**Background**

A packing-line operator lifts small packs off a moving belt and sets them into trays, at present by hand. It runs its own lines and pays for its own repairs. It needs a ceiling-mounted delta picking robot that turns each pack as it places it. About 300 robots a year are planned.

**Goals**

- Working circle Ø1,100 mm. Pick and place, lift included, from 1,080 to 1,200 mm under the mounting face over the full circle, and down to 1,300 mm within Ø750.
- Payload 3 kg at the tool flange, tool included. The standard tool lifts packs of 0.1 kg by their top face.
- 120 picks a minute with 0.1 kg, each 25 mm up, 305 across, 25 down and back.
- Tool turn of 180° either way, up to 1,800°/s and 12 N·m.
- Repeatability ±0.3 mm.
- A collision leaves nothing bent. The line's fitter restores the machine with hand tools.
- No planned replacement of parts before 2,500 hours.

**Constraints**

- Roof frame: three M16 screws on Ø680, two Ø10 dowels on Ø590, opening Ø330. The roof can be reached from above.
- Tool flange to ISO 9409-1-31.5-4-M5.
- Fixed head within Ø1,250, so that another robot can hang beside it.
- Mass up to 100 kg.
- 230 V, up to 4 kW of motors; air at 0.6 MPa through a 10 mm hose. Drives and safety relay stand in the cell's cabinet.
- Packing hall, 5 to 35 °C, wiped down daily.
- Arms stay up when power fails; a person in the cell can free each one.
- Works cost about €7,500 without the cabinet.
- The maker is a medium-sized machine builder with machining, sheet-metal, welding and assembly shops. Foundries, forges, moulders of plastics and rubber, composite, coating and electronics firms supply it.

The designer's answer:

**What the circle and the clock demand**

One pick is 355 mm out and 355 mm back in 0.5 s. With even acceleration and braking, each way needs 4 × 0.355 / 0.25² = 23 m/s² and peaks at 2 × 0.355 / 0.25 = 2.8 m/s. Everything that moves must be light, and the motors stay in the head.

I put the three shoulders on a 200 mm radius and the platform's ball lines on 75 mm. The upper arm is 335 mm long with its balls 50 mm below its axis, a crank of 339 mm. The forearm length follows from side swing. At the rim the platform stands up to 550 mm aside of an arm's plane, so an 850 mm forearm swings asin(550/850) = 40.3°. A 750 mm forearm would swing 47°. I take 850 and a joint good for 42°.

The peak speed asks for 2.84 / 0.339 = 8.4 rad/s, about 480°/s, at a shoulder, and up to a tenth more near the rim. A 3,000 rpm servo through 50:1, a usual low ratio for strain-wave gears, gives only 360°/s. A two-stage 20:1 planetary reducer gives 900°/s and suits the cost aim better. With a 1 kW motor of 3.18 N·m it delivers about 60 N·m rated after losses, and 180 N·m peak. For holding, about 6 kg hangs on the arms with full payload. The worst place is the rim under one arm, which then carries 1.09 of that weight: 1.09 × 59 N × 0.339 m = 22 N·m. The arm's own weight adds a few more.

The upper arm is a 64 × 60 carbon tube bonded and pinned between milled 6061 ends. At peak torque its end sees 180 / 0.339 = 531 N. Over the 215 mm from the hub's mouth to the balls this makes 20 MPa in the tube.

**Forearms that let go**

Each arm drives two parallel forearms 145 mm apart, which keep the platform level. Shared evenly, the 531 N makes 266 N in each, and up to 375 N at the rim, where the forearm stands 45° off the elbow's path. A 22 × 19 carbon tube buckles at π² × 60,000 × 5,102 / 850² = 4.2 kN, taking a modest 60 GPa, and weighs 0.1 kg.

For the joints I weigh closed rod ends against open cups. Ordinary rod ends don't swing 40°, and in a crash they bend something. I choose Ø16 hardened balls in acetal cups that reach only to the ball's middle. A spring near each end pulls the pair together. Each is 2.2 mm wire with ten coils, 4.3 N/mm, compressed by 22 mm: 95 N. I estimate that a joint stays on to 895 N when square and 680 N at 40°, to be tested. Beyond that the forearm rides off whole and goes back on by hand. The cups are pressed in and can be pushed out from behind, so the operator replaces a small turned piece instead of a forearm.

**Turning the tool from the roof**

A motor on the platform would be the short way to the fourth axis. Even a 1 kg drive there takes a third of the payload and drags electric leads over the moving joints. I put a 400 W servo with a 10:1 reducer in the middle of the head and send the turn down a telescopic shaft with two universal joints. It gives 1.27 × 10 = 12.7 N·m less losses, held to 12 by the drive, and 300 rpm, which is 1,800°/s.

The shaft must span 568 mm between joint centres with the platform high on the axis, and 901 mm low at the rim. It runs from 554.5 to 911 mm between rubber rings. Its joints tilt 44° at the upper rim and allow 50°. Two pairs of 16 × 12 carbon rods slide past each other in polymer bushes. A spline would need grease over the packs. The price is softness: drawn right out, the shaft has about 300 N·m/rad, so 12 N·m winds it up 12/300 rad = 2.3°.

The spindle runs in two sealed 6003 bearings. Its lower face is the standard flange. A 22 mm suction cup at 0.85 bar below the room's air holds π/4 × 22² × 0.085 = 32 N. Swung at 23 m/s² with a friction of 0.3, 0.1 kg asks for 0.1 × (9.8 + 23/0.3) = 9 N, so it holds if the pack seals, which is to be tested. The ejector rides on a forearm close to the cup, so little hose has to be emptied. Only air lines cross the moving joints.

**A head that carries, cools and catches**

The drives lie along their shoulder axes, so motor, reducer and arm share one line without bevel gears. Three milled 6061 brackets bolt to a three-sided body. At 300 a year I have it sand-cast in A356 and mill only its ends and pads; a weldment would need jigs and stress relief first. A ground steel plate, 19.5 mm thick, ties the body to the roof frame.

The covers are closed for wiping, so motor heat goes through reducer, bracket, body and plate into the roof. Covers and lids are vacuum-formed ABS. At 900 of each a year, injection tools of this size would weigh on every robot, and cost decides it.

The shoulders may travel from −43° to +100°. Picking uses only −40° to +78°; the rest is for service with the forearms off. Two rubber-covered steel posts per arm stand 3° past those limits, to catch an arm that has lost its forearms. Each takes about 25 J; what an arm brings at full speed has to be worked out. The shoulder motors carry spring-applied brakes, and three buttons in the floor plate release one arm each from inside the cell.

The sockets for the cabinet's cables sit on a box above the plate, inside the Ø330 opening. No plug fits a socket of another voltage or function. The brake board with the encoders' back-up cell hangs under a small lid and lifts out on its leads. Power and encoder leads are coiled in the box, so the hood lifts 150 mm still connected.

**Building it and getting back in**

Brackets, reducers and motors go onto the body first. The fourth drive comes up from below on its floor plate. Arms, stops, lids and mounting plate follow, then the wiring and hood. The drive covers come last on the head, raised from below into their lids, so each comes off again under the roof. Shaft, platform, forearms, springs and tool complete it. A pin under each hub's flat sets the arm level for zeroing.

**Against the packing line's list**

- Ø1,100 circle: met. With 10 mm kept clear at both ends of the shaft, the cup works from 1,072 to 1,216 mm under the mounting face over the full circle, and to 1,321 mm within Ø750.
- 3 kg: met for holding, 22 N·m plus the arm's weight against 60. Acceleration with full payload is to be tested.
- 120 picks a minute: to be tested. The speed is there, some 530 of 900°/s.
- Tool turn: ±180° and 1,800°/s met by rating; 12 N·m not shown. The reducer leaves about 12 of the 12.7 N·m, nothing for the joints' losses. The motor can briefly give three times as much, so the drive's limit can be raised to cover them. But the joints are rated at 10°, not at 44°. I have to get their rating there; if it falls short, they must grow. The 2.3° of wind-up must have died away when the pack is set down, or the rods need to be thicker.
- ±0.3 mm: to be tested. The springs seat the balls, but a hard pull can shift one by the 0.04 mm of play in its cup. The reducers' backlash decides: an arcminute is 0.1 mm at the elbow, so their order must set a limit.
- Collision: to be tested. A joint that stands still and is loaded straight along its tube may be held by friction; if so, the cups must be shallower. The arms need zeroing after any crash. The full 180 N·m at the very rim can also pull a joint off when one forearm of a pair carries most of it, so the controller must hold back there.
- 2,500 hours: to be tested; I plan new slide bushes every 3,000.
- Roof and tool interfaces: faces, screws and dowels met as given; the roof's opening missed. With two round dowel holes in the plate, the frame would have to give one dowel room along the line between them, so one hole is a slot along that line, with 1 mm to spare each way. The air hose arches about 50 mm above the mounting face outside the Ø330 opening, where the roof frame may be solid. Up to the arm it must run below that face, and its free length over the arm's whole travel has to be worked out again. The elbows rise above the face too: at −40° their tops stand 350 × sin 40° + 38 × cos 40° = 254 mm over the shoulder axes, some 440 mm out from the middle, and the face only 191.5 mm. A freed arm on its stop, at −46°, reaches 278 mm. I need the frame's outline there; where it is solid above an arm, the head must hang lower and the tool be shorter by as much; the model has neither change yet.
- Head: met, Ø1,111 over the lids.
- Mass: 85 kg by estimate, to be weighed.
- Motors: met, 3.4 kW at 230 V.
- Air: inlet and ejector met, for 0.6 MPa and a 10 mm hose; the hose's path is open, as above.
- 35 °C hall: to be tested. Picking at rated torque, I expect the drives to run about 60 K over the room: 35 + 60 = 95 °C, about where ABS softens. The heat at covers and encoders has to be worked out; if it is too much, the covers must be polycarbonate and the motors larger.
- Daily wiping: to be tested; no seal closes the gap between each cover and its bracket's foot, and one has to be added first.
- Arms held when power fails: to be tested. Freeing each one: met, with a back-up battery in the cabinet. The buttons feed the brakes from the 24 V supply and would be dead when that fails too. Three brakes take 3 × 0.8 = 2.4 A, which is 1.2 Ah in the half hour I allow for a rescue. I take a 24 V buffer unit with 3.4 Ah; with half of that lost to age and fast discharge, 1.7 Ah remain. It feeds the brake board alone and not the drives, so their brake contacts still open and the brakes close. It adds to the cabinet's cost.
- €7,500: not costed, which must be done before release. Planetary reducers, formed covers and the cast body serve it.

The lower hose isn't in the model that follows; I won't release the robot without it, nor before the roof frame is known to clear the elbows.

design.py (build123d, millimetres) builds the pieces and their assembly, and ends with product, the parts list, where each made piece names the folder of its shop programs. Its other words: bodies: what moves as one, the first standing still; joins: how the copies of a body hold; joints: a tree, each at 0 in the pose drawn; stops: copies that meet at the end of a range; loops: pins that close a linkage; couples: gears, screws, belts and cables; springs: their two ends; cables: drawn only; order: each copy with the way it comes from, and how far; show: about six seconds of the product at work; stands: false if it is held, hung or bolted down; mounted: what a wall, door or bench holds; yearly: how many are made in a year; spec: the ratings, loads, sizes and flows of such a product; drives: what moves each axis; tools: tool points with their payload; unit: two parts of one bought reducer or screw. Part 1 of 4:

FILE: design.py
"""Ceiling-mounted four-axis delta picker: Ø1,100 reach, 3 kg, with a suction tool."""
import math

from build123d import *


# ---------------------------------------------------------------- Axes and links
# An arm's station has X outward, Y along the shoulder axis (the drive lies toward -Y) and Z up from the shoulder plane.
SHOULDER_HEIGHT = 960
FRONT = 300  # bearing of axis 1's arm
STATIONS = (0, 120, 240)  # from there: axis 1 in front, axis 2 behind, axis 3 on the left
SHOULDER_R = 200
ARM_LENGTH, BALL_DROP = 335, 50
FOREARM_LENGTH, BALL_SPACING = 850, 145
PLATFORM_R = 75
PLATFORM_AT = (-15, -100, -755)  # middle of the platform's balls, from the middle of the shoulders
SHOULDER_RANGE, TOOL_RANGE = (-43, 100), (-180, 180)  # shoulders from level, downward positive
SIDE_SWING, SHAFT_TILT = 42, 50
SHAFT_TURN = 75

PIPE = 9.728  # G1/8
PITCH = {3: 0.5, 4: 0.7, 5: 0.8, 6: 1, 8: 1.25, 10: 1.5, 12: 1.75, 16: 2, PIPE: 0.907}
CLEARANCE = {3: 3.4, 4: 4.5, 5: 5.5, 6: 6.6, 8: 9, 10: 11}
TAP_DRILL = {3: 2.5, 4: 3.3, 5: 4.2, 6: 5, 8: 6.8, 10: 8.5, 12: 10.2, 16: 14, PIPE: 8.8}
CAP_HEAD = {3: 5.5, 4: 7, 5: 8.5, 6: 10, 8: 13, 10: 16, 12: 18}
HEX_KEY = {3: 2.5, 4: 3, 5: 4, 6: 5, 8: 6, 10: 8, 12: 10}
DRILL_POINT, JIG_DRILL_POINT = 140, 118
LEAD_IN, EDGE_BREAK = 0.5, 0.5
SLOT_FLOAT, SLOT_PLAY = 1, 0.03  # the second dowel of a pair stands in a slot that points at the first: its room each way along it, and across
DIAMOND_LAND, DIAMOND_ANGLE = 1, 60  # beside a pilot the dowel is a diamond pin, which bears only round the pilot
DIAMOND_TIGHT, DIAMOND_PLAY = 0.02, 0.03  # of its p6 shank and of its e7 head, in H7 holes

# ---------------------------------------------------------------- Body, floor plate and mounting plate
BODY_Z = (6, 172)
BODY_OUTSIDE, BODY_CORNER, BODY_DRAFT = 80, 18, 1  # inradius under the flange
BODY_INSIDE, BODY_INSIDE_CORNER, BODY_INSIDE_DRAFT = 61, 12, 1.2
BODY_CHAMFER = 1  # round both faced ends: wider than the cast skin strays
BODY_FLANGE, BODY_FLANGE_CORNER, BODY_FLANGE_T, BODY_BLEND = 108, 55, 18, 3
PAD_X, PAD_Y, BODY_STOCK = 85, (-106, -6), 2.5  # machined seat of a drive bracket
MOUNT_SCREWS, MOUNT_DOWEL = [(95, -80), (95, 80)], (95, 0)  # two of the three dowel holes locate the plate, and index the body for its pads
FLOOR_T, FLOOR_INRADIUS, FLOOR_CORNER = 16, 77, 15
FLOOR_SCREWS, FLOOR_DOWEL = [(70.5, 0), (-128, 0)], (70.5, 45)
BUTTON_AT, BUTTON_THREAD = (37, -64), 12  # each arm's brake release button faces down from the floor plate
MOUNT_T, MOUNT_LOBE, MOUNT_BLEND = 19.5, 80, 450  # levelled plate, ground on both faces
MOUNT_CIRCLE, MOUNT_THREAD = 680, 16  # three M16 come down through the roof frame, which has an opening of 330 in the middle
ROOF_DOWEL_CIRCLE, ROOF_DOWEL, EYE_CIRCLE, EYE_THREAD = 590, 10, 280, 12  # dowel hole and slot to the roof frame; threads for lifting eyes
MOUNT_SLOT_DEPTH = 13.5  # from the underside
MOUNT_TOP = BODY_Z[1] + MOUNT_T

# ---------------------------------------------------------------- Drive bracket: origin on the shoulder axis, in its front face
BRACKET_FACE, BRACKET_T = -46, 22
BRACKET_Z, BRACKET_HALF, BRACKET_CORNER = (-82, 144), (92.5, 102), (17, 10)  # at the bottom, at the top
FOOT_T, FOOT_Y, FOOT_Z, FOOT_BLEND = 18, (-56, 36), (0, 106), 9
FOOT_X = PAD_X - SHOULDER_R
FOOT_SCREWS = [(y, z) for y in (-40, 18) for z in (22, 90)]
FOOT_DOWELS = [(-BRACKET_T / 2, z) for z in (22, 90)]
WINDOW_Y, WINDOW_Z, WINDOW_D, WINDOW_DEPTH = -37, 56, 26, 31  # cable way through foot and body
CABLE_SLEEVE = (23, 41)  # bore and length of its rubber lining; the leads go in from the motor's side, slim end first
SEAL_D, SEAL_W = 100, 10
STOP_ALONG, STOP_PAST = (88, 70), 3  # upper and lower stop: where along the hub its flat meets them, so many degrees past the soft limits
STOP_POST, STOP_FOOT, STOP_SPIGOT = (26, 59), (36, 6), (20, 3)  # diameter and length: 200 MPa under 10 kN
STOP_SLEEVE, STOP_SCREW = (46, 52), 12  # 90 Shore A: about 25 J in 6 mm, at 10 kN
ZERO_PIN, ZERO_PIN_X = (10, 16), 80  # hole for the mastering pin: the hub's flat rests on that pin when the arm is level

# ---------------------------------------------------------------- Cover and lid, in the bracket's frame
COVER_LENGTH, COVER_HALF, COVER_END_HALF, COVER_END_R = 450, 109, 79, 55  # at the rim
COVER_RIM, COVER_DRAFT, COVER_WALL, COVER_EDGE_R = 124, 3, 3, 20
COVER_FLOOR = (-86, -60)  # under the reducer, under the motor
COVER_RAMP, COVER_RAMP_R = (-130, -250), 200
COVER_NOSE, COVER_NOSE_ANGLE, COVER_NOSE_R = -385, 45, 90
COVER_NOTCH = (-60, -12)  # Y and Z to which the inner wall is cut away round the bracket's foot
LID_Z, LID_PROUD, LID_DRAFT, LID_EDGE_R = (110, 150), 4.5, 3, 12  # the lid stays on its rail; the cover's rim slips into it from below, with 0.8 of play
RAIL_T, RAIL_BEND_R, RAIL_HALF, RAIL_TAB, RAIL_END = 3, 3, 72, (24, 25), -108
RAIL_Z = COVER_FLOOR[0] + COVER_WALL
RAIL_SCREW = (61, -66)  # X and Z on the bracket's back
RAIL_FLIP = RAIL_Z + LID_Z[1] - COVER_WALL  # the lid's rail is the cover's, turned over
COVER_SCREWS = [(x, y) for x in (-56, 56) for y in (-44, -96)]
CLINCH_HOLE = 6.4

# ---------------------------------------------------------------- Bought drives: Z runs out of the output face
SHOULDER_GEAR = dict(ratio=20, output=80, recess=40, circle=63, screw=6, screws=8, dowel=6, nose=19, pilot=110, seat=29, flange=145, flange_t=8,
                     bolt_circle=135, bolt=5, body=120, body_end=78, neck=95, neck_end=103, length=135, journal=70, bearing=95, bearing_w=13, hub=48, clamp=6, plug=12)
TOOL_GEAR = dict(ratio=10, output=40, recess=20, circle=31.5, screw=5, screws=4, dowel=5, nose=13, pilot=64, seat=20, flange=86, flange_t=4,
                 bolt_circle=79, bolt=4, body=70, body_end=48, neck=58, neck_end=58, length=85, journal=35, bearing=52, bearing_w=7, hub=32, clamp=4, plug=8)
SHOULDER_SERVO = dict(square=100, flange_t=10, pilot=95, circle=115, screw=8, shaft=19, shaft_l=55, length=164, bore=92, rotor=51,
                      stator=(26, 86), bearing=(47, 12), brake=(108, 132), encoder=(140, 158))
TOOL_SERVO = dict(square=60, flange_t=7, pilot=50, circle=70, screw=4, shaft=14, shaft_l=30, length=108, bore=54, rotor=30,
                  stator=(20, 68), bearing=(32, 9), brake=None, encoder=(86, 103))
SHOULDER_OUTPUT = BRACKET_FACE - BRACKET_T + SHOULDER_GEAR["seat"]
TOOL_OUTPUT = BODY_Z[0] - TOOL_GEAR["seat"]
POWER_PLUG, SIGNAL_PLUG, BRAKE_PLUG = (17, 22, 36), (12, 15, 32), (8, 11, 32)  # thread, outside and length
SOCKET_STAND = 16  # a motor socket's axis above its case
SHOULDER_SOCKETS = [(POWER_PLUG, 22, 66), (SIGNAL_PLUG, -20, 150), (BRAKE_PLUG, 0, 120)]  # power, encoder, brake: across and along the case
TOOL_SOCKETS = [(SIGNAL_PLUG, -14, 96), (SIGNAL_PLUG, 14, 96)]  # power (S-coded), encoder (A-coded): their plugs stand out of the body's top

# ---------------------------------------------------------------- Upper arm: X along it, Y the shoulder axis
HUB_D, HUB_Y = 96, (SHOULDER_OUTPUT, 38)
HUB_NECK, HUB_NECK_H = 100, 74
HUB_SOCKET_D, HUB_SOCKET = 72, (72, 120)
HUB_BORE, HUB_FLOOR, HUB_PILOT = 42, 12, 4
HUB_PIN = (6, 10, 6)  # diamond pin: diameter, shank and head
HUB_HOLLOW = (56, 54)  # diameter and inner end of the lightening bore behind the tube
DISC_D, DISC_T, DISC_SPIGOT, DISC_EYE, DISC_SINK = 80, 10, (44, 3), 12, (11, 6)
ARM_TUBE, BOND = (64, 60), 0.1
ELBOW_D, ELBOW_X, ELBOW_END_WALL = 76, (298, 320, 350), 4  # ring, arch, outer face
ELBOW_BAR_H, ELBOW_BLEND = 28, 6
ELBOW_POCKET, ELBOW_POCKET_Z = (50, 14, 20), -52  # lightens the bar from behind
ARM_PINS, ARM_PIN, ARM_PIN_HOLE = (110, 310), (5, 10), 5.1  # set in the tube's epoxy
TUBE_SCREWS = [(x, z) for x in (80, 94) for z in (-18, 18)]  # through the hub's outer face and the bonded tube
ARM_TUBE_X = (HUB_SOCKET[0], ELBOW_X[2] - ELBOW_END_WALL)

# ---------------------------------------------------------------- Ball joints and forearms
BALL_D, STUD_NECK, STUD_COLLAR, STUD_FLATS = 16, 8, 15, 13
STUD_REACH, STUD_THREAD = 23.5, 14  # ball's middle to the bar, and M8 beyond
STUD_POLE, STUD_CONE, STUD_RELIEF = 7.7, (11, 17.5), (6.2, 2.5)
BAR_HALF = BALL_SPACING / 2 - STUD_REACH
SOCKET_HEAD, SOCKET_NECK, SOCKET_LENGTH, SOCKET_TAPER = 30, 16, 88, (44, 60)
SOCKET_FACE, SOCKET_FACE_END, SOCKET_FACE_R = 1.5, 42, 3
SPIGOT_L, SPIGOT_BORE = 30, (14, 32)
CUP_D, CUP_DEPTH, CUP_PLAY = 19, 9.5, 0.08  # pressing the cup in takes half of its play
CUP_RIM, SOCKET_MOUTH = 0, 120  # cup and seat reach the ball's middle, under a cone of this angle: the springs keep them on at full side swing
FOREARM_TUBE = (22, 19)

# ---------------------------------------------------------------- Spring units: X from one forearm's axis to the other's
SPRING_PIN, PIN_FLATS, PIN_FLAT_L = 72, 20, 32  # the flats clear the stirrup at full swing
ROLLER_D, ROLLER_BORE, ROLLER_L, ROLLER_FLANGE = 8, 5.2, 4.2, (12, 1.5)
ROLLER_PIN = (5, 6)  # the screw's shoulder, on which the roller turns
STIRRUP_T, STIRRUP_W, STIRRUP_REACH, STIRRUP_GAP, STIRRUP_BEND_R = 2, 16, 26, 22.6, 2
BARREL_D, BARREL_L, BARREL_BORE, BARREL_FLOOR, BARREL_THREAD = 25, 76, 21, 9, 22
GLAND_FLANGE, GLAND_THREAD_L = (29, 5), 7
GLAND_PINS = (20, 3, 3)  # spacing, diameter and depth of the holes for a pin spanner
PULL_ROD_D, PISTON_T = 10, 4
SPRING_WIRE, SPRING_D, SPRING_FITTED, SPRING_FREE, SPRING_COILS = 2.2, 19, 50, 72, 10  # 95 N
BARREL_MOUTH = BALL_SPACING - STIRRUP_REACH - BARREL_L
PULL_ROD_L = BARREL_MOUTH + GLAND_THREAD_L + SPRING_FITTED + PISTON_T - STIRRUP_REACH

# ---------------------------------------------------------------- Centre shaft
JOINT_D, JOINT_BORE, JOINT_HALF, JOINT_FORK = 32, 15, 34, 20  # universal joint 32 x 68, bored 15 H7
JOINT_EAR, JOINT_GAP, JOINT_TRUNNION, STUB_L = 13, 22, 8, 14
JOINT_PIN, JOINT_PIN_AT = (5, 30), 27  # a coiled spring pin through both walls and the stub, so far from the joint's middle
DRIVE_FLANGE = (48, 8)
FLANGE_PIN = (5, 5, 6)  # diamond pin of the drive flange and of the tool adapter, shut in between two blind holes: diameter, shank and head
UPPER_JOINT = TOOL_OUTPUT - DRIVE_FLANGE[1] - JOINT_HALF
# The rods are wound at 45 degrees (G 25 GPa): drawn right out, the shaft has 300 N m/rad, and a 3 kg pick's 1.3 N m winds it up 0.25 degrees.
ROD_TUBE, ROD_SPACING, ROD_LEDGE = (16, 12), 46, 13  # each seat ends in a ledge of this bore
UPPER_ROD_L, LOWER_ROD_L = 425, 460  # with their plugs; they give 357 of stroke between the buffers
PLUG_FLANGE, PLUG_L, PLUG_BORE = 1, 20, 7  # backs the tube inside the holder's clamp
HOLDER_T, HOLDER_SIZE, HOLDER_SEAT = 16, (84, 22), 14.5
HOLDER_SCREW, HOLDER_SLIT = 35.5, 1.5
HOLDER_PHASE = 45  # of its cross hole: with this, both inner forks lie in one plane
SLIDER_T, SLIDER_LOBE, SLIDER_WAIST, SLIDER_EYE, SLIDER_SEAT = 22, 24, 6, 14, 19
BUSH_D, BUSH_L, BUSH_FLANGE, BUSH_PLAY = 18, 21, (24, 1), 0.08  # the play as pressed in
BUFFER = (24, 6)  # rubber rings end the stroke both ways
ROD_START = JOINT_HALF + HOLDER_T - HOLDER_SEAT  # from a joint's middle

# ---------------------------------------------------------------- Platform: origin between its six balls
BAR_W, BAR_EDGE_R, SPOKE_W, SPOKE_T, SPOKE_BLEND = 24, 8, 56, 7.5, (20, 7)
BOSS_D, BOSS_Z = 50, (-27, 12)
SPINDLE_BEARING, BEARING_RING = (17, 35, 10), 22.8  # 6003-2RS
BEARING_Z, BOSS_LIP = (-21, 0), 31
SPACER_L = BEARING_Z[1] - BEARING_Z[0] - SPINDLE_BEARING[2]
CAP_T, CAP_CIRCLE = 3, 43
CAP_GAP = 0.5  # under the cap's flange: its spigot clamps the outer rings, which may be 0.24 short together
SPINDLE_SHOULDER, LOCK_NUT = 21, (28, 5)
TOOL_ZERO_PIN, TOOL_ZERO_Z = (3, 5), -24  # a mastering pin through the boss enters the spindle at the zero of axis 4
TOOL_ZERO_ANGLE = FRONT - SHAFT_TURN  # bearing of its hole on the spindle, which then faces axis 1's arm as the boss's hole does
SPINDLE_TOP = 17  # the lower joint stands on this shoulder
LOWER_JOINT = SPINDLE_TOP + JOINT_HALF
FLANGE_D, FLANGE_Z, FLANGE_CIRCLE, FLANGE_PILOT = 39.98, (-50, -29), 31.5, (20, 6)  # ISO 9409-1-31.5-4-M5: 40 h8 outside, 20 H7 inside
FLANGE_DOWEL_ANGLE = 45

# ---------------------------------------------------------------- Suction tool, on the platform's axis
ADAPTER_DISC, ADAPTER_BOSS, ADAPTER_GRIP, ADAPTER_SINK = (52, 14), (34, 28), 8, 9.5
STEM_WASHER = (13, 37, 3)
STEM_TOP = FLANGE_Z[0] - ADAPTER_DISC[1] - ADAPTER_BOSS[1] - STEM_WASHER[2]
STEM_D, STEM_L, STEM_STUD, STEM_NIPPLE, STEM_BORE = 18, 81, 16, (8, 9), 5
STEM_PORT, STEM_FLATS, STEM_FLAT_L = 67, 14, 20  # the port lies so far under the stem's shoulder
SUCKER_D, SUCKER_L = 22, 29
FITTING_D, FITTING_L, FITTING_THREAD = 17, 22, 6

# ---------------------------------------------------------------- Air line: places on the front arm's left forearm, Z from its lower ball
HOSE_D, WRAP_D = 10, 14
HOSE_LINES = [(-17, -9), (-8, -18)]  # to the ejector's tank and to its nozzle, beside the tube
FOREARM_TIES, ARM_TIES, SPLITTER_Z = (420, 580), (205, 245), 700
EJECTOR_SIZE, EJECTOR_AT, EJECTOR_TIES = (56, 28, 58), (-2, -25, 215), (4, 50)
TIE_W, TIE_T = 5, 1
INLET_D, INLET_DROP, INLET_LEG, INLET_R = 17, 12, 22, 320  # a straight union, from its fixing hole in the front lobe's flank

# ---------------------------------------------------------------- Junction box on top of the head
RING_D, RING_WALL, RING_H, PANEL_T = 230, 5, 83, 4  # ring and plate are welded into one hood
GASKET_T, RING_GAP, LID_GAP = 2, 1.7, 1.4  # both gaskets as cut, and as squeezed
PANEL_Z = MOUNT_TOP + RING_GAP + RING_H
PANEL_SCREW_R, PANEL_SCREW_ANGLE = 107, 8
POWER_SOCKET, SIGNAL_SOCKET = (36, -82), (62, -56)  # at each station
TOOL_PANEL_SOCKETS = [(-TOOL_SERVO["square"] / 2 - SOCKET_STAND, y) for y in (-17, 17)]
SUPPLY_SOCKET, EARTH_AT, HOOD_EARTH = (76, 38), (84, -38), (84, -14)
TOOTHED_T, LUG_T = 0.6, 1
BOARD_SIZE, BOARD_AT, BOARD_T, BOARD_HOLES, STANDOFF_L = (72, 88), (12, 0), 1.6, (62, 78), 12
HATCH, HATCH_R = (76, 92), 4  # the board lifts out through it on the service lid, with its cell
SERVICE_LID, SERVICE_LID_R, SERVICE_LID_T, SERVICE_SCREW = (84, 124), 24, 2, 54
SERVICE_TOP = PANEL_Z + PANEL_T + LID_GAP + SERVICE_LID_T
BOARD_Z = SERVICE_TOP - STANDOFF_L
LAMPS, LIGHT_PIPE = [(8 * k - 12, 20) for k in range(4)], (3, 10)  # three brakes open, and 24 V present
CELL_AT, CELL_HOLES = (0, -14), [(-6, 23.25), (6, -23.25)]  # the cell's holder, and its rivets from there
BOARD_PLUGS = dict(brake=[(29, -28), (-10, 38), (-29, -28)], button=[(29, -18), (0, 38), (-29, -18)],
                   battery=[(29, -8), (10, 38), (-29, -8), (-29, 18)], supply=(29, 16))  # in the body's frame, from the board's middle
SERVICE_LOOPS = dict(button=(56, -45, 75), battery=(64, 45, -55), tool_battery=(32, 70, 0), supply=(28, 100, 280))  # radius and end bearings of each lead's slack under the board


# ================================================================ Sketches and features that pieces share
def polar(r, angle):
    return r * math.cos(math.radians(angle)), r * math.sin(math.radians(angle))


def ring_of(count, diameter, start=0):
    return [polar(diameter / 2, start + 360 * k / count) for k in range(count)]


def at_stations(*points):
    return [tuple(Vector(p).rotate(Axis.Z, a))[:2] for a in STATIONS for p in points]


def facing(origin, way):
    """A place whose Z points out of the face."""
    return Plane(origin, z_dir=way).location


def half_section(points, rounds=()):
    """A turned piece's half section from (r, z) corners; (r, z, radius) is reached by an arc. rounds: (r, z, radius) of filleted corners."""
    with BuildSketch(Plane.XZ) as section:
        with BuildLine():
            for a, b in zip(points, [*points[1:], points[0]]):
                RadiusArc(a[:2], b[:2], -b[2]) if len(b) > 2 else Line(a[:2], b[:2])
        make_face()
        for r, z, radius in rounds:
            fillet(section.vertices().sort_by_distance((r, z, 0))[0], radius)
    return section.sketch


def triangle(inradius, corner):
    with BuildSketch() as plan:
        RegularPolygon(inradius, 3, major_radius=False, rotation=60)
        fillet(plan.vertices(), corner)
    return plan.sketch


def sink(corners):
    wall = Wire.make_polygon([(r, 0, z) for r, z in [(0, 0), *corners]])
    add(Solid.revolve(Face(wall), 360, Axis.Z), mode=Mode.SUBTRACT)


def point_length(d, point=DRILL_POINT):
    return d / 2 / math.tan(math.radians(point / 2))


def bored(d, depth, lead=0):
    """A through or flat-bottomed hole down from each current place, with a lead-in."""
    sink([*([(d / 2 + lead, 0), (d / 2, -lead)] if lead else [(d / 2, 0)]), (d / 2, -depth), (0, -depth)])


def drilled(d, depth, lead=0, point=DRILL_POINT):
    """A blind hole that ends in the drill's point."""
    sink([*([(d / 2 + lead, 0), (d / 2, -lead)] if lead else [(d / 2, 0)]), (d / 2, -depth), (0, -depth - point_length(d, point))])


def tap_drill_depth(size, depth):
    return depth + 3 * PITCH[size]


def tapped(size, depth):
    """A blind thread, with its tap drill three pitches deeper."""
    core, floor = TAP_DRILL[size] / 2, tap_drill_depth(size, depth)
    sink([(size / 2, 0), (size / 2, -depth), (core, -depth), (core, -floor), (0, -floor - point_length(2 * core))])


def dowel_hole(d, depth):
    """Reamed to depth, in a hole drilled a little smaller and deeper."""
    core = d / 2 - 0.1
    sink([(d / 2 + 0.3, 0), (d / 2, -0.3), (d / 2, -depth), (core, -depth), (core, -depth - 1), (0, -depth - 1 - point_length(2 * core))])


def slot_centres(first, second):
    """Of the slot's two round ends, for dowels at these points."""
    along = (Vector(first) - Vector(second)).normalized() * SLOT_FLOAT
    return Vector(second) - along, Vector(second) + along


def dowel_slot(d, depth, first, second, out):
    """Milled for the second dowel, with a lead-in, in the face that looks along out."""
    mouth = Plane(second, Vector(first) - Vector(second), out)
    for width, deep, taper in ((d + SLOT_PLAY, depth, 0), (d + SLOT_PLAY + 2 * LEAD_IN, LEAD_IN, 45)):
        with BuildSketch(mouth) as slot:
            SlotCenterToCenter(2 * SLOT_FLOAT, width)
        extrude(slot.sketch, deep, dir=-mouth.z_dir, taper=taper, mode=Mode.SUBTRACT)


def rod(d, z0, z1, mode=Mode.ADD):
    add(Solid.make_cylinder(d / 2, abs(z1 - z0), Plane((0, 0, min(z0, z1)))), mode=mode)


def bush_section(bore, outside, z0, z1, edge=0):
    a, b, e = bore / 2, outside / 2, edge
    return [(a + e, z0), (b - e, z0), (b, z0 + e), (b, z1 - e), (b - e, z1), (a + e, z1), (a, z1 - e), (a, z0 + e)] if e else [(a, z0), (b, z0), (b, z1), (a, z1)]


def make_ring(bore, outside, z0, z1, edge=0):
    with BuildPart() as ring:
        revolve(half_section(bush_section(bore, outside, z0, z1, edge)), Axis.Z)
    return ring.part


# ================================================================ Head
BODY_UNDER = BODY_Z[1] - BODY_FLANGE_T
FLOOR_DOWELS = at_stations(FLOOR_DOWEL)[:2]


def in_a_corner(part, edge):
    """Whether the edge is an inside corner."""
    middle = edge.position_at(0.5)
    a, b = (face.normal_at(middle) for face in part.faces().filter_by(lambda face: any(edge.is_same(e) for e in face.edges())))
    return a.get_angle(b) > 10 and part.is_inside(middle + (a - b) * 0.3)


def body_casting(stock):
    """A three-sided tube with a flange and three pads, drafted from the flange's top; stock stands on both ends."""
    bottom, top = BODY_Z[0] - stock, BODY_Z[1] + stock
    lean, grow = math.tan(math.radians(BODY_DRAFT)), (BODY_Z[1] - bottom) * math.tan(math.radians(BODY_INSIDE_DRAFT))
    with BuildPart() as casting:
        with BuildSketch(Plane.XY.offset(BODY_UNDER)) as pads:
            with PolarLocations(0, 3), Locations((BODY_INSIDE, PAD_Y[0])):
                Rectangle(PAD_X + 2 * BODY_STOCK - BODY_INSIDE, PAD_Y[1] - PAD_Y[0], align=Align.MIN)
        for plan in (Pos(0, 0, BODY_UNDER) * triangle(BODY_OUTSIDE, BODY_CORNER), *pads.sketch.faces()):
            extrude(plan, BODY_UNDER - bottom, dir=(0, 0, -1), taper=BODY_DRAFT)
        extrude(Pos(0, 0, top) * triangle(BODY_FLANGE + stock * lean, BODY_FLANGE_CORNER + stock * lean), top - BODY_UNDER, dir=(0, 0, -1), taper=BODY_DRAFT)
        fillet(casting.edges().filter_by(lambda e: bottom + 1 < e.center().Z < BODY_UNDER + 0.01 and in_a_corner(casting.part, e)), BODY_BLEND)
        extrude(Pos(0, 0, bottom) * triangle(BODY_INSIDE + grow, BODY_INSIDE_CORNER + grow), top - bottom, taper=BODY_INSIDE_DRAFT, mode=Mode.SUBTRACT)
    return casting.part


def body_faced():
    """The casting with its ends and its pads milled."""
    with BuildPart() as body:
        add(body_casting(0))
        with PolarLocations(0, 3), Locations((PAD_X, PAD_Y[0] - 5, BODY_Z[0])):
            Box(4 * BODY_STOCK, PAD_Y[1] - PAD_Y[0] + 10, BODY_UNDER - BODY_Z[0], align=Align.MIN, mode=Mode.SUBTRACT)
    return body.part


def end_faces(part):
    """The lowest and the highest."""
    faces = part.faces().sort_by(Axis.Z)
    return faces[0], faces[-1]


def make_body():
    bottom, top = BODY_Z
    with BuildPart() as body:
        add(body_faced())
        chamfer([edge for face in end_faces(body.part) for edge in face.edges()], BODY_CHAMFER)
        with PolarLocations(0, 3):
            with Locations([facing((PAD_X, BRACKET_FACE + y, z), (1, 0, 0)) for y, z in FOOT_SCREWS]):
                bored(10, PAD_X - BODY_INSIDE + 1)
            with Locations([facing((PAD_X, BRACKET_FACE + y, z), (1, 0, 0)) for y, z in FOOT_DOWELS]):
                dowel_hole(8, 12)
            with Locations(facing((PAD_X, BRACKET_FACE + WINDOW_Y, WINDOW_Z), (1, 0, 0))):
                bored(WINDOW_D, WINDOW_DEPTH)
        with Locations([(x, y, top) for x, y in at_stations(*MOUNT_SCREWS)]):
            bored(10, BODY_FLANGE_T)
        with Locations([(x, y, top) for x, y in at_stations(MOUNT_DOWEL)]):
            dowel_hole(8, 12)
        with Locations([facing((x, y, bottom), (0, 0, -1)) for x, y in at_stations(*FLOOR_SCREWS)]):
            tapped(6, 16)
        with Locations([facing((x, y, bottom), (0, 0, -1)) for x, y in FLOOR_DOWELS]):
            dowel_hole(6, 11)
    return body.part


def make_floor_plate():
    gear = TOOL_GEAR
    with BuildPart() as plate:
        extrude(triangle(FLOOR_INRADIUS, FLOOR_CORNER), -FLOOR_T)
        bored(gear["pilot"], FLOOR_T, LEAD_IN)
        with Locations(ring_of(8, gear["bolt_circle"], 22.5)):
            tapped(gear["bolt"], 10)
        with Locations(at_stations(*FLOOR_SCREWS)):
            bored(CLEARANCE[6], FLOOR_T)
        with Locations(FLOOR_DOWELS[0]):
            dowel_hole(6, 11)
        dowel_slot(6, 11, *FLOOR_DOWELS, (0, 0, 1))
        with Locations(at_stations(BUTTON_AT)):
            bored(BUTTON_THREAD, FLOOR_T)
    return plate.part


def mounting_outline():
    with BuildSketch() as plan:
        with PolarLocations(MOUNT_CIRCLE / 4, 3, 60):
            SlotCenterToCenter(MOUNT_CIRCLE / 2, MOUNT_LOBE)
        fillet(plan.vertices().filter_by(lambda v: math.hypot(v.X, v.Y) < MOUNT_LOBE), MOUNT_BLEND)
        add(triangle(BODY_INSIDE, BODY_INSIDE_CORNER), mode=Mode.SUBTRACT)
    return plan.sketch


PANEL_SCREWS = ring_of(3, 2 * PANEL_SCREW_R, PANEL_SCREW_ANGLE)
ROOF_THREADS, ROOF_DOWELS, EYES = ring_of(3, MOUNT_CIRCLE, 60), ring_of(3, ROOF_DOWEL_CIRCLE, 60)[:2], ring_of(3, EYE_CIRCLE, 60)
MOUNT_DOWELS = at_stations(MOUNT_DOWEL)[:2]
INLET = Rot(0, 0, -60) * Plane((INLET_R, MOUNT_LOBE / 2, -MOUNT_T / 2), (0, 0, 1), (0, 1, 0)).location


def make_mounting_plate():
    with BuildPart() as plate:
        extrude(mounting_outline(), -MOUNT_T)
        with Locations(ROOF_THREADS):
            bored(MOUNT_THREAD, MOUNT_T)
        with Locations(ROOF_DOWELS[0]):
            bored(ROOF_DOWEL, MOUNT_T)
        with Locations(EYES):
            bored(EYE_THREAD, MOUNT_T)
        chamfer([edge for face in end_faces(plate.part) for edge in face.edges()], EDGE_BREAK)
        with Locations(at_stations(*MOUNT_SCREWS)):
            bored(CLEARANCE[10], MOUNT_T)
        dowels = [(x, y, -MOUNT_T) for x, y in MOUNT_DOWELS]
        with Locations(facing(dowels[0], (0, 0, -1))):
            bored(8, MOUNT_T, LEAD_IN)
        dowel_slot(8, MOUNT_SLOT_DEPTH, *dowels, (0, 0, -1))
        dowel_slot(ROOF_DOWEL, MOUNT_T, *ROOF_DOWELS, (0, 0, 1))
        with Locations(*PANEL_SCREWS, EARTH_AT):
            tapped(5, 13)
        with Locations(INLET):
            tapped(4, 10)
    return plate.part


STOP_ASIDE = (HUB_NECK_H + STOP_SLEEVE[0]) / 2
STOPS = [tuple(Vector(along, -side * STOP_ASIDE).rotate(Axis.Z, -limit - side * STOP_PAST))[:2] for side, along, limit in zip((-1, 1), STOP_ALONG, SHOULDER_RANGE)]
ZERO_PIN_AT = (ZERO_PIN_X, -(HUB_NECK_H + ZERO_PIN[0]) / 2)
RAIL_SCREWS = [(side * RAIL_SCREW[0], z) for z in (RAIL_SCREW[1], RAIL_FLIP - RAIL_SCREW[1]) for side in (-1, 1)]


def bracket_outline():
    with BuildSketch(Plane.XZ) as plate:
        Polygon((-BRACKET_HALF[0], BRACKET_Z[0]), (BRACKET_HALF[0], BRACKET_Z[0]), (BRACKET_HALF[1], BRACKET_Z[1]), (-BRACKET_HALF[0], BRACKET_Z[1]), align=None)
        fillet(plate.vertices().group_by(Axis.Y)[0], BRACKET_CORNER[0])
        fillet(plate.vertices().group_by(Axis.Y)[-1], BRACKET_CORNER[1])
        with Locations((FOOT_X, FOOT_Z[0])):
            Rectangle(2 * FOOT_T, FOOT_Z[1] - FOOT_Z[0], align=Align.MIN)
        fillet([plate.vertices().sort_by_distance((-BRACKET_HALF[0], z, 0))[0] for z in FOOT_Z], FOOT_BLEND)
    return plate.sketch


def make_bracket():
    gear, back = SHOULDER_GEAR, -BRACKET_T
    with BuildPart() as bracket:
        extrude(bracket_outline(), BRACKET_T, dir=(0, -1, 0))
        with Locations((FOOT_X, FOOT_Y[0], FOOT_Z[0])):
            Box(FOOT_T, FOOT_Y[1] - FOOT_Y[0], FOOT_Z[1] - FOOT_Z[0], align=Align.MIN)
        with Locations(facing((0, back, 0), (0, -1, 0))):
            bored(gear["pilot"], BRACKET_T - SEAL_W - 1, LEAD_IN)
        with Locations(facing((0, 0, 0), (0, 1, 0))):
            bored(SEAL_D, BRACKET_T, LEAD_IN)
        with Locations([facing((x, back, z), (0, -1, 0)) for x, z in ring_of(8, gear["bolt_circle"], 22.5) + RAIL_SCREWS]):
            tapped(5, 14)
        with Locations([facing((x, 0, z), (0, 1, 0)) for x, z in STOPS]):
            bored(STOP_SPIGOT[0], STOP_SPIGOT[1] + 0.5, LEAD_IN)
            bored(STOP_SCREW, BRACKET_T)
        with Locations(facing((ZERO_PIN_AT[0], 0, ZERO_PIN_AT[1]), (0, 1, 0))):
            dowel_hole(*ZERO_PIN)
        with Locations([facing((FOOT_X, y, z), (-1, 0, 0)) for y, z in FOOT_SCREWS]):
            bored(CLEARANCE[10], FOOT_T)
        dowels = [(FOOT_X, y, z) for y, z in FOOT_DOWELS]
        with Locations(facing(dowels[0], (-1, 0, 0))):
            dowel_hole(8, 14)
        dowel_slot(8, 14, *dowels, (-1, 0, 0))
        with Locations(facing((FOOT_X, WINDOW_Y, WINDOW_Z), (-1, 0, 0))):
            bored(WINDOW_D, FOOT_T)
    return bracket.part


STOP_BORE_R, STOP_SPIGOT_R, STOP_POST_R = STOP_SCREW / 2 + 0.25, STOP_SPIGOT[0] / 2 - 0.02, STOP_POST[0] / 2
STOP_POST_SECTION = [(STOP_BORE_R + LEAD_IN, -STOP_SPIGOT[1]), (STOP_SPIGOT_R - LEAD_IN, -STOP_SPIGOT[1]), (STOP_SPIGOT_R, LEAD_IN - STOP_SPIGOT[1]), (STOP_SPIGOT_R, 0),
                     (STOP_FOOT[0] / 2, 0), (STOP_FOOT[0] / 2, STOP_FOOT[1]), (STOP_POST_R + 1, STOP_FOOT[1]), (STOP_POST_R, STOP_FOOT[1] + 1, -1), (STOP_POST_R, STOP_POST[1] - LEAD_IN),
                     (STOP_POST_R - LEAD_IN, STOP_POST[1]), (STOP_BORE_R + LEAD_IN, STOP_POST[1]), (STOP_BORE_R, STOP_POST[1] - LEAD_IN), (STOP_BORE_R, LEAD_IN - STOP_SPIGOT[1])]


def make_stop_post():
    with BuildPart() as post:
        revolve(half_section(STOP_POST_SECTION), Axis.Z)
    return post.part


def make_stop_sleeve():
    with BuildPart() as sleeve:
        revolve(half_section(bush_section(STOP_POST[0], STOP_SLEEVE[0], 0, STOP_SLEEVE[1])), Axis.Z)
    return sleeve.part


def make_cable_sleeve():
    with BuildPart() as sleeve:
        revolve(half_section(bush_section(CABLE_SLEEVE[0], WINDOW_D, 0, CABLE_SLEEVE[1])), Axis.Z)
    return sleeve.part


def cover_plan(inset, past):
    """The rim's outline, inset all round and drawn on past the open end."""
    slope = (COVER_HALF - COVER_END_HALF) / COVER_LENGTH
    near, far = COVER_HALF + slope * past - inset, COVER_END_HALF + slope * inset - inset
    with BuildSketch() as plan:
        Polygon((-near, past), (-far, inset - COVER_LENGTH), (far, inset - COVER_LENGTH), (near, past), align=None)
        fillet(plan.vertices().group_by(Axis.Y)[0], COVER_END_R - inset)
    return plan.sketch


def cover_side(inset, past, top):
    """The floor seen from the side: deep under the reducer, a ramp, and a slanted nose."""
    deep, shallow = (z + inset for z in COVER_FLOOR)
    ramp = math.atan2(COVER_FLOOR[1] - COVER_FLOOR[0], COVER_RAMP[0] - COVER_RAMP[1])
    foot, head = (y + inset * math.tan(ramp / 2) for y in COVER_RAMP)
    nose, end = COVER_NOSE + inset * math.tan(math.radians(COVER_NOSE_ANGLE / 2)), -COVER_LENGTH - 20
    with BuildSketch(Plane.YZ) as side:
        Polygon((past, deep), (past, top), (end, top), (end, shallow + (nose - end) * math.tan(math.radians(COVER_NOSE_ANGLE))), (nose, shallow), (head, shallow), (foot, deep), align=None)
        for y, z, radius in ((foot, deep, COVER_RAMP_R - inset), (head, shallow, COVER_RAMP_R + inset), (nose, shallow, COVER_NOSE_R - inset)):
            fillet(side.vertices().sort_by_distance((y, z, 0))[0], radius)
    return side.sketch


def cover_form(inset, past=0, above=0):
    """The cover as a solid, inset from its outer skin, reaching past its open end and above its rim."""
    top, lean = COVER_RIM + above, above * math.tan(math.radians(COVER_DRAFT))
    with BuildPart() as form:
        extrude(Pos(0, 0, top) * cover_plan(inset - lean, past + 60), top - COVER_FLOOR[0] + 10, dir=(0, 0, -1), taper=COVER_DRAFT)
        extrude(cover_side(inset, past + 30, top + 10), 2 * COVER_HALF, both=True, mode=Mode.INTERSECT)
        fillet(form.edges().filter_by(lambda e: (box := e.bounding_box()).max.Z < 40 and box.min.Y < past and box.size.X < COVER_END_HALF + 20), COVER_EDGE_R - inset)
        split(bisect_by=Plane.XZ.offset(-past))
    return form.part


def make_cover():
    with BuildPart() as cover:
        add(cover_form(0))
        add(cover_form(COVER_WALL, 5, 5), mode=Mode.SUBTRACT)
        with Locations((-COVER_HALF - 5, *COVER_NOTCH)):
            Box(25, 100, 150, align=Align.MIN, mode=Mode.SUBTRACT)
        with Locations([(x, y, RAIL_Z) for x, y in COVER_SCREWS]):
            bored(CLEARANCE[5], COVER_WALL)
    return cover.part


def lid_form(inset, past=0, below=0):
    bottom, lean = LID_Z[0] - below, below * math.tan(math.radians(LID_DRAFT))
    with BuildPart() as form:
        extrude(Pos(0, 0, bottom) * cover_plan(inset - LID_PROUD - lean, past + 40), LID_Z[1] - inset - bottom, taper=LID_DRAFT)
        fillet(form.edges().group_by(Axis.Z)[-1].filter_by(lambda e: e.bounding_box().min.Y < past), LID_EDGE_R - inset)
        split(bisect_by=Plane.XZ.offset(-past))
    return form.part


def make_lid():
    with BuildPart() as lid:
        add(lid_form(0))
        add(lid_form(COVER_WALL, 5, 5), mode=Mode.SUBTRACT)
        with Locations([(x, y, LID_Z[1]) for x, y in COVER_SCREWS]):
            bored(CLEARANCE[5], COVER_WALL)
    return lid.part


RAIL_RELIEF = -BRACKET_T - 12  # the base's edge between the tabs
RAIL_WINDOW = (80, 46, -71)  # width, length and middle


def make_rail():
    """Bolted to the bracket's back by two tabs; its base carries four clinch nuts."""
    back, top = -BRACKET_T, RAIL_Z + RAIL_TAB[1]
    with BuildPart() as rail:
        with BuildSketch(Plane.YZ) as side:
            Polygon((RAIL_END, RAIL_Z), (back, RAIL_Z), (back, top), (back - RAIL_T, top), (back - RAIL_T, RAIL_Z + RAIL_T), (RAIL_END, RAIL_Z + RAIL_T), align=None)
            fillet(side.vertices().sort_by_distance((back, RAIL_Z, 0))[0], RAIL_BEND_R + RAIL_T)
            fillet(side.vertices().sort_by_distance((back - RAIL_T, RAIL_Z + RAIL_T, 0))[0], RAIL_BEND_R)
        extrude(amount=RAIL_HALF, both=True)
        with BuildSketch(Plane.XY.offset(RAIL_Z)):
            with Locations((0, RAIL_RELIEF)):
                RectangleRounded(2 * (RAIL_HALF - RAIL_TAB[0]), 30, 3, align=(Align.CENTER, Align.MIN))
            with Locations((0, RAIL_WINDOW[2])):
                RectangleRounded(*RAIL_WINDOW[:2], 10)
            with Locations(COVER_SCREWS):
                Circle(CLINCH_HOLE / 2)
        extrude(amount=RAIL_TAB[1], mode=Mode.SUBTRACT)
        with Locations([facing((x, back, z), (0, 1, 0)) for x, z in RAIL_SCREWS[:2]]):
            bored(CLEARANCE[5], RAIL_T)
        fillet(rail.edges().filter_by(Axis.Z).group_by(Axis.Y)[0], 6)
    return rail.part


def make_junction_ring():
    with BuildPart() as ring:
        revolve(half_section(bush_section(RING_D - 2 * RING_WALL, RING_D, 0, RING_H)), Axis.Z)
    return ring.part


def ring_gasket_outline():
    with BuildSketch() as plan:
        Circle(RING_D / 2 + 1)
        Circle(RING_D / 2 - RING_WALL, mode=Mode.SUBTRACT)
    return plan.sketch


def make_ring_gasket():
    with BuildPart() as gasket:
        extrude(ring_gasket_outline(), GASKET_T)
    return gasket.part


STANDOFFS = [(i * BOARD_HOLES[0] / 2, j * BOARD_HOLES[1] / 2) for i in (-1, 1) for j in (-1, 1)]
SERVICE_SCREWS = [(0, -SERVICE_SCREW), (0, SERVICE_SCREW)]
POWER_SOCKETS, SIGNAL_SOCKETS = at_stations(POWER_SOCKET), at_stations(SIGNAL_SOCKET) + TOOL_PANEL_SOCKETS[1:]
SMALL_SOCKETS = [*SIGNAL_SOCKETS, TOOL_PANEL_SOCKETS[0], SUPPLY_SOCKET]
POWER_THREAD, SIGNAL_THREAD, STUD_HOLE, PANEL_PLAY = 20, 16, 5, 0.3
PANEL_HOLES = {CLEARANCE[5]: PANEL_SCREWS, CLINCH_HOLE: [(BOARD_AT[0] + x, BOARD_AT[1] + y) for x, y in SERVICE_SCREWS], STUD_HOLE: [HOOD_EARTH],
               POWER_THREAD + PANEL_PLAY: POWER_SOCKETS, SIGNAL_THREAD + PANEL_PLAY: SMALL_SOCKETS}
SERVICE_HOLES = {CLEARANCE[5]: SERVICE_SCREWS, 4.2: STANDOFFS, LIGHT_PIPE[0]: LAMPS}


def panel_outline():
    with BuildSketch() as plan:
        Circle(RING_D / 2)
        with Locations(BOARD_AT):
            RectangleRounded(*HATCH, HATCH_R, mode=Mode.SUBTRACT)
        for d, places in PANEL_HOLES.items():
            with Locations(places):
                Circle(d / 2, mode=Mode.SUBTRACT)
    return plan.sketch


def make_connector_plate():
    with BuildPart() as plate:
        extrude(panel_outline(), PANEL_T)
    return plate.part


def make_service_lid():
    with BuildPart() as lid:
        with BuildSketch():
            RectangleRounded(*SERVICE_LID, SERVICE_LID_R)
            for d, places in SERVICE_HOLES.items():
                with Locations(places):
                    Circle(d / 2, mode=Mode.SUBTRACT)
        extrude(amount=-SERVICE_LID_T)
    return lid.part


def lid_gasket_outline():
    with BuildSketch() as plan:
        RectangleRounded(*SERVICE_LID, SERVICE_LID_R)
        RectangleRounded(*HATCH, HATCH_R, mode=Mode.SUBTRACT)
        with Locations(SERVICE_SCREWS):
            Circle(CLEARANCE[5] / 2, mode=Mode.SUBTRACT)
    return plan.sketch


def make_lid_gasket():
    with BuildPart() as gasket:
        extrude(lid_gasket_outline(), GASKET_T)
    return gasket.part


def make_board():
    with BuildPart() as board:
        with BuildSketch():
            Rectangle(*BOARD_SIZE)
            with GridLocations(*BOARD_HOLES, 2, 2):
                Circle(1.6, mode=Mode.SUBTRACT)
            with Locations([(CELL_AT[0] + x, -CELL_AT[1] - y) for x, y in CELL_HOLES]):
                Circle(1.3, mode=Mode.SUBTRACT)
        extrude(amount=BOARD_T)
    return board.part


# ================================================================ Upper arm
HUB_SCREWS = ring_of(SHOULDER_GEAR["screws"], SHOULDER_GEAR["circle"], 22.5)
HUB_DOWEL = (-SHOULDER_GEAR["circle"] / 2, 0)


def hub_outline():
    with BuildSketch(Plane.XZ) as side:
        Circle(HUB_D / 2)
        Rectangle(HUB_NECK, HUB_NECK_H, align=(Align.MIN, Align.CENTER))
        fillet(side.vertices().filter_by(lambda v: 10 < v.X < HUB_NECK - 1 and abs(v.Y) > 1), 20)
    return side.sketch


def make_hub():
    inner, outer = HUB_Y
    with BuildPart() as hub:
        extrude(Pos(0, inner, 0) * hub_outline(), outer - inner, dir=(0, 1, 0))
        with Locations(facing((0, 0, 0), (1, 0, 0))):
            rod(HUB_SOCKET_D, HUB_NECK, HUB_SOCKET[1])
        with Locations(facing((0, inner, 0), (0, -1, 0))):
            pilot = SHOULDER_GEAR["recess"] / 2 - 0.01
            add(Solid.revolve(half_section([(0, 0), (pilot, 0), (pilot, HUB_PILOT - LEAD_IN), (pilot - LEAD_IN, HUB_PILOT), (0, HUB_PILOT)]).face(), 360, Axis.Z))
        with Locations(facing((HUB_SOCKET[1], 0, 0), (1, 0, 0))):
            bored(ARM_TUBE[0] + 2 * BOND, HUB_SOCKET[1] - HUB_SOCKET[0], LEAD_IN)
            bored(HUB_HOLLOW[0], HUB_SOCKET[1] - HUB_HOLLOW[1])
        with Locations(facing((0, outer, 0), (0, 1, 0))):
            bored(HUB_BORE, outer - inner - HUB_FLOOR)
            bored(DISC_SPIGOT[0], DISC_SPIGOT[1] + 1, LEAD_IN)
        with Locations([facing((x, outer, z), (0, 1, 0)) for x, z in HUB_SCREWS]):
            bored(CLEARANCE[6], outer - inner)
        with Locations(facing((HUB_DOWEL[0], inner, HUB_DOWEL[1]), (0, -1, 0))):
            dowel_hole(*HUB_PIN[:2])
        with Locations([facing((ARM_PINS[0], side * HUB_SOCKET_D / 2, 0), (0, side, 0)) for side in (-1, 1)]):
            bored(ARM_PIN_HOLE, ARM_PIN[1])
        with Locations([facing((x, outer, z), (0, 1, 0)) for x, z in TUBE_SCREWS]):
            bored(5, outer / 2)
    return hub.part


DISC_SPIGOT_R = DISC_SPIGOT[0] / 2 - 0.03
DISC_SECTION = [(DISC_EYE / 2, -DISC_SPIGOT[1]), (DISC_SPIGOT_R - LEAD_IN, -DISC_SPIGOT[1]), (DISC_SPIGOT_R, LEAD_IN - DISC_SPIGOT[1]), (DISC_SPIGOT_R, 0),
                (DISC_D / 2, 0), (DISC_D / 2, DISC_T - 1), (DISC_D / 2 - 1, DISC_T), (DISC_EYE / 2, DISC_T)]


def make_hub_disc():
    with BuildPart() as disc:
        revolve(half_section(DISC_SECTION), Axis.Z)
        with Locations([(x, y, DISC_T) for x, y in HUB_SCREWS]):
            bored(*DISC_SINK)
            bored(CLEARANCE[6], DISC_T)
    return disc.part


def make_arm_tube():
    """Bought cut to length; it is drilled for the pins and screws through hub and elbow, in the bonding jig."""
    with BuildPart() as tube:
        with BuildSketch(Plane.YZ.offset(ARM_TUBE_X[0])):
            Circle(ARM_TUBE[0] / 2)
            Circle(ARM_TUBE[1] / 2, mode=Mode.SUBTRACT)
        extrude(amount=ARM_TUBE_X[1] - ARM_TUBE_X[0])
        with Locations([facing((x, ARM_TUBE[0] / 2, 0), (0, 1, 0)) for x in ARM_PINS]):
            bored(ARM_PIN_HOLE, ARM_TUBE[0])
        with Locations([facing((x, ARM_TUBE[0] / 2, z), (0, 1, 0)) for x, z in TUBE_SCREWS]):
            bored(ARM_PIN_HOLE, ARM_TUBE[0] / 2)
    return tube.part


def elbow_outline():
    """Seen along the arm: a round-topped arch on the ball bar."""
    with BuildSketch(Plane.YZ) as front:
        Circle(ELBOW_D / 2)
        Rectangle(ELBOW_D, BALL_DROP, align=(Align.CENTER, Align.MAX))
        with Locations((0, -BALL_DROP)):
            RectangleRounded(2 * BAR_HALF, ELBOW_BAR_H, 3)
        fillet([front.vertices().sort_by_distance((side * ELBOW_D / 2, ELBOW_BAR_H / 2 - BALL_DROP, 0))[0] for side in (-1, 1)], ELBOW_BLEND)
    return front.sketch


def make_elbow():
    mouth, back, face = ELBOW_X
    with BuildPart() as elbow:
        extrude(Pos(back, 0, 0) * elbow_outline(), face - back, dir=(1, 0, 0))
        chamfer(elbow.faces().sort_by(Axis.X)[-1].edges(), 2)
        with Locations(facing((0, 0, 0), (1, 0, 0))):
            rod(ELBOW_D, mouth, back)
        with Locations(facing((mouth, 0, 0), (-1, 0, 0))):
            bored(ARM_TUBE[0] + 2 * BOND, ARM_TUBE_X[1] - mouth, LEAD_IN)
        with BuildSketch(Plane.YZ.offset(back)):
            with Locations((0, ELBOW_POCKET_Z)):
                SlotOverall(*ELBOW_POCKET[:2])
        extrude(amount=ELBOW_POCKET[2], mode=Mode.SUBTRACT)
        with Locations([facing((ARM_LENGTH, side * BAR_HALF, -BALL_DROP), (0, side, 0)) for side in (-1, 1)]):
            tapped(8, STUD_THREAD + 2)
        with Locations([facing((ARM_PINS[1], side * ELBOW_D / 2, 0), (0, side, 0)) for side in (-1, 1)]):
            bored(ARM_PIN_HOLE, ARM_PIN[1])
    return elbow.part

# ================================================================ Ball joints, forearms and spring units
def stud_section(stock=0):
    """stock: left on the ball for grinding."""
    ball, neck, collar, tip = BALL_D / 2 + stock, STUD_NECK / 2, STUD_COLLAR / 2, STUD_REACH + STUD_THREAD
    root, pole, (core, relief) = math.sqrt(ball**2 - neck**2), math.sqrt(ball**2 - STUD_POLE**2), STUD_RELIEF
    return half_section([(0, -STUD_POLE), (pole, -STUD_POLE), (neck, root, ball), (neck, STUD_CONE[0]), (collar, STUD_CONE[1]), (collar, STUD_REACH), (core / 2, STUD_REACH),
                         (core / 2, STUD_REACH + relief), (4, STUD_REACH + relief), (4, tip - 1), (3, tip), (0, tip)], [(neck, root, 3)])


def make_ball_stud():
    with BuildPart() as stud:
        revolve(stud_section(), Axis.Z)
        with PolarLocations(STUD_FLATS / 2, 2), Locations((0, 0, STUD_CONE[0])):
            Box(5, STUD_COLLAR, STUD_REACH - STUD_CONE[0], align=(Align.MIN, Align.CENTER, Align.MIN), mode=Mode.SUBTRACT)
    return stud.part


def socket_section():
    head, neck, shank, spigot, tip = SOCKET_HEAD / 2, SOCKET_NECK / 2, FOREARM_TUBE[0] / 2, FOREARM_TUBE[1] / 2 - BOND, SOCKET_LENGTH + SPIGOT_L
    root, bore, floor = math.sqrt(head**2 - neck**2), SPIGOT_BORE[0] / 2, tip - SPIGOT_BORE[1]
    return half_section([(0, -head), (head, 0, head), (neck, root, head), (neck, SOCKET_TAPER[0]), (shank, SOCKET_TAPER[1]), (shank, SOCKET_LENGTH), (spigot, SOCKET_LENGTH),
                         (spigot, tip - 1), (spigot - 1, tip), (bore, tip), (bore, floor), (0, floor - point_length(2 * bore))], [(neck, root, 12)])


MOUTH_R = CUP_D / 2 + (SOCKET_FACE - CUP_RIM) * math.tan(math.radians(SOCKET_MOUTH / 2))


def make_socket_end():
    """Z runs from the ball toward the tube; the cup opens toward +X."""
    with BuildPart() as socket:
        revolve(socket_section(), Axis.Z)
        with BuildSketch(Plane.XZ) as relief:
            with Locations((SOCKET_FACE, SOCKET_FACE_END)):
                Rectangle(SOCKET_HEAD, SOCKET_FACE_END + SOCKET_HEAD, align=(Align.MIN, Align.MAX))
            fillet(relief.vertices().sort_by_distance((SOCKET_FACE, SOCKET_FACE_END, 0))[0], SOCKET_FACE_R)
        extrude(amount=SOCKET_HEAD, both=True, mode=Mode.SUBTRACT)
        with Locations(facing((SOCKET_FACE, 0, 0), (1, 0, 0))):
            sink([(MOUTH_R, 0), (CUP_D / 2, CUP_RIM - SOCKET_FACE), (CUP_D / 2, -CUP_DEPTH - SOCKET_FACE), (0, -CUP_DEPTH - SOCKET_FACE)])
            bored(5, SOCKET_HEAD)  # M5 to push out a worn cup
        with PolarLocations(PIN_FLATS / 2, 2, 90), Locations((0, 0, SPRING_PIN)):
            Box(5, FOREARM_TUBE[0], PIN_FLAT_L, align=(Align.MIN, Align.CENTER, Align.CENTER), mode=Mode.SUBTRACT)
        with Locations(facing((0, PIN_FLATS / 2, SPRING_PIN), (0, 1, 0))):
            bored(4, PIN_FLATS)
    return socket.part


CUP_SEAT, CUP_R = BALL_D / 2 + CUP_PLAY, CUP_D / 2 + 0.04
CUP_MOUTH, CUP_WELL = math.sqrt(CUP_SEAT**2 - CUP_RIM**2), (3, -8.2)  # the well clears the ball's pole
CUP_SECTION = [(0, -CUP_DEPTH), (CUP_R - 0.8, -CUP_DEPTH), (CUP_R, 1.5 - CUP_DEPTH), (CUP_R, CUP_RIM), (CUP_MOUTH, CUP_RIM),
               (CUP_WELL[0], -math.sqrt(CUP_SEAT**2 - CUP_WELL[0] ** 2), -CUP_SEAT), CUP_WELL, (0, CUP_WELL[1])]


def make_ball_cup():
    """Opens toward +Z; the ball's middle is its origin. Only the springs keep it on the ball, so in a crash it rides off."""
    with BuildPart() as cup:
        revolve(half_section(CUP_SECTION), Axis.Z)
    return cup.part


def make_forearm_tube():
    return make_ring(*FOREARM_TUBE[::-1], SOCKET_LENGTH, FOREARM_LENGTH - SOCKET_LENGTH)


def make_roller():
    with BuildPart() as roller:
        revolve(half_section([(ROLLER_BORE / 2, 0), (ROLLER_D / 2 - 0.3, 0), (ROLLER_D / 2, 0.3), (ROLLER_D / 2, ROLLER_L), (ROLLER_FLANGE[0] / 2, ROLLER_L),
                              (ROLLER_FLANGE[0] / 2, ROLLER_L + ROLLER_FLANGE[1]), (ROLLER_BORE / 2, ROLLER_L + ROLLER_FLANGE[1])]), Axis.Z)
    return roller.part


STIRRUP_EYE = ROLLER_D + 0.25


def make_stirrup():
    """A U that swings about Y on two rollers; its base lies toward +X."""
    inner, outer = STIRRUP_GAP / 2, STIRRUP_GAP / 2 + STIRRUP_T
    with BuildPart() as stirrup:
        with BuildSketch() as plan:
            with Locations((STIRRUP_REACH, 0)):
                RectangleRounded(2 * STIRRUP_REACH, 2 * outer, STIRRUP_BEND_R + STIRRUP_T, align=(Align.MAX, Align.CENTER))
            with Locations((STIRRUP_REACH - STIRRUP_T, 0)):
                RectangleRounded(3 * STIRRUP_REACH, 2 * inner, STIRRUP_BEND_R, align=(Align.MAX, Align.CENTER), mode=Mode.SUBTRACT)
        extrude(amount=STIRRUP_W, both=True)
        with BuildSketch(Plane.XZ):
            SlotCenterPoint((STIRRUP_REACH, 0), (0, 0), STIRRUP_W)
            Circle(STIRRUP_EYE / 2, mode=Mode.SUBTRACT)
        extrude(amount=STIRRUP_GAP, both=True, mode=Mode.INTERSECT)
        with Locations(facing((STIRRUP_REACH, 0, 0), (1, 0, 0))):
            bored(CLEARANCE[5], STIRRUP_T)
    return stirrup.part


BARREL_THREAD_L = GLAND_THREAD_L + 3
BARREL_SECTION = [(2.5, 0), (BARREL_D / 2 - 1.5, 0), (BARREL_D / 2, 1.5), (BARREL_D / 2, BARREL_L), (BARREL_THREAD / 2, BARREL_L), (BARREL_THREAD / 2, BARREL_L - BARREL_THREAD_L),
                  (BARREL_BORE / 2, BARREL_L - BARREL_THREAD_L), (BARREL_BORE / 2, BARREL_FLOOR), (2.5, BARREL_FLOOR)]


def make_spring_barrel():
    with BuildPart() as barrel:
        revolve(half_section(BARREL_SECTION), Axis.Z)
    return barrel.part


GLAND_BORE = PULL_ROD_D + 0.1
GLAND_SECTION = [(GLAND_BORE / 2, -GLAND_FLANGE[1]), (GLAND_FLANGE[0] / 2 - 1, -GLAND_FLANGE[1]), (GLAND_FLANGE[0] / 2, 1 - GLAND_FLANGE[1]), (GLAND_FLANGE[0] / 2, 0),
                 (BARREL_THREAD / 2 - 0.8, 0), (BARREL_THREAD / 2 - 0.8, 2), (BARREL_THREAD / 2, 2), (BARREL_THREAD / 2, GLAND_THREAD_L - 0.7),
                 (BARREL_THREAD / 2 - 0.7, GLAND_THREAD_L), (GLAND_BORE / 2, GLAND_THREAD_L)]


def make_spring_gland():
    with BuildPart() as gland:
        revolve(half_section(GLAND_SECTION), Axis.Z)
        with Locations([facing((x, y, -GLAND_FLANGE[1]), (0, 0, -1)) for x, y in ring_of(2, GLAND_PINS[0])]):
            drilled(*GLAND_PINS[1:])
    return gland.part


PISTON_R = BARREL_BORE / 2 - 0.1
PULL_ROD_SECTION = [(0, 0), (PULL_ROD_D / 2 - LEAD_IN, 0), (PULL_ROD_D / 2, LEAD_IN), (PULL_ROD_D / 2, PULL_ROD_L - PISTON_T), (PISTON_R, PULL_ROD_L - PISTON_T),
                    (PISTON_R, PULL_ROD_L - LEAD_IN), (PISTON_R - LEAD_IN, PULL_ROD_L), (0, PULL_ROD_L)]


def make_pull_rod():
    with BuildPart() as pull:
        revolve(half_section(PULL_ROD_SECTION), Axis.Z)
        with Locations(facing((0, 0, 0), (0, 0, -1))):
            tapped(5, 11)
    return pull.part
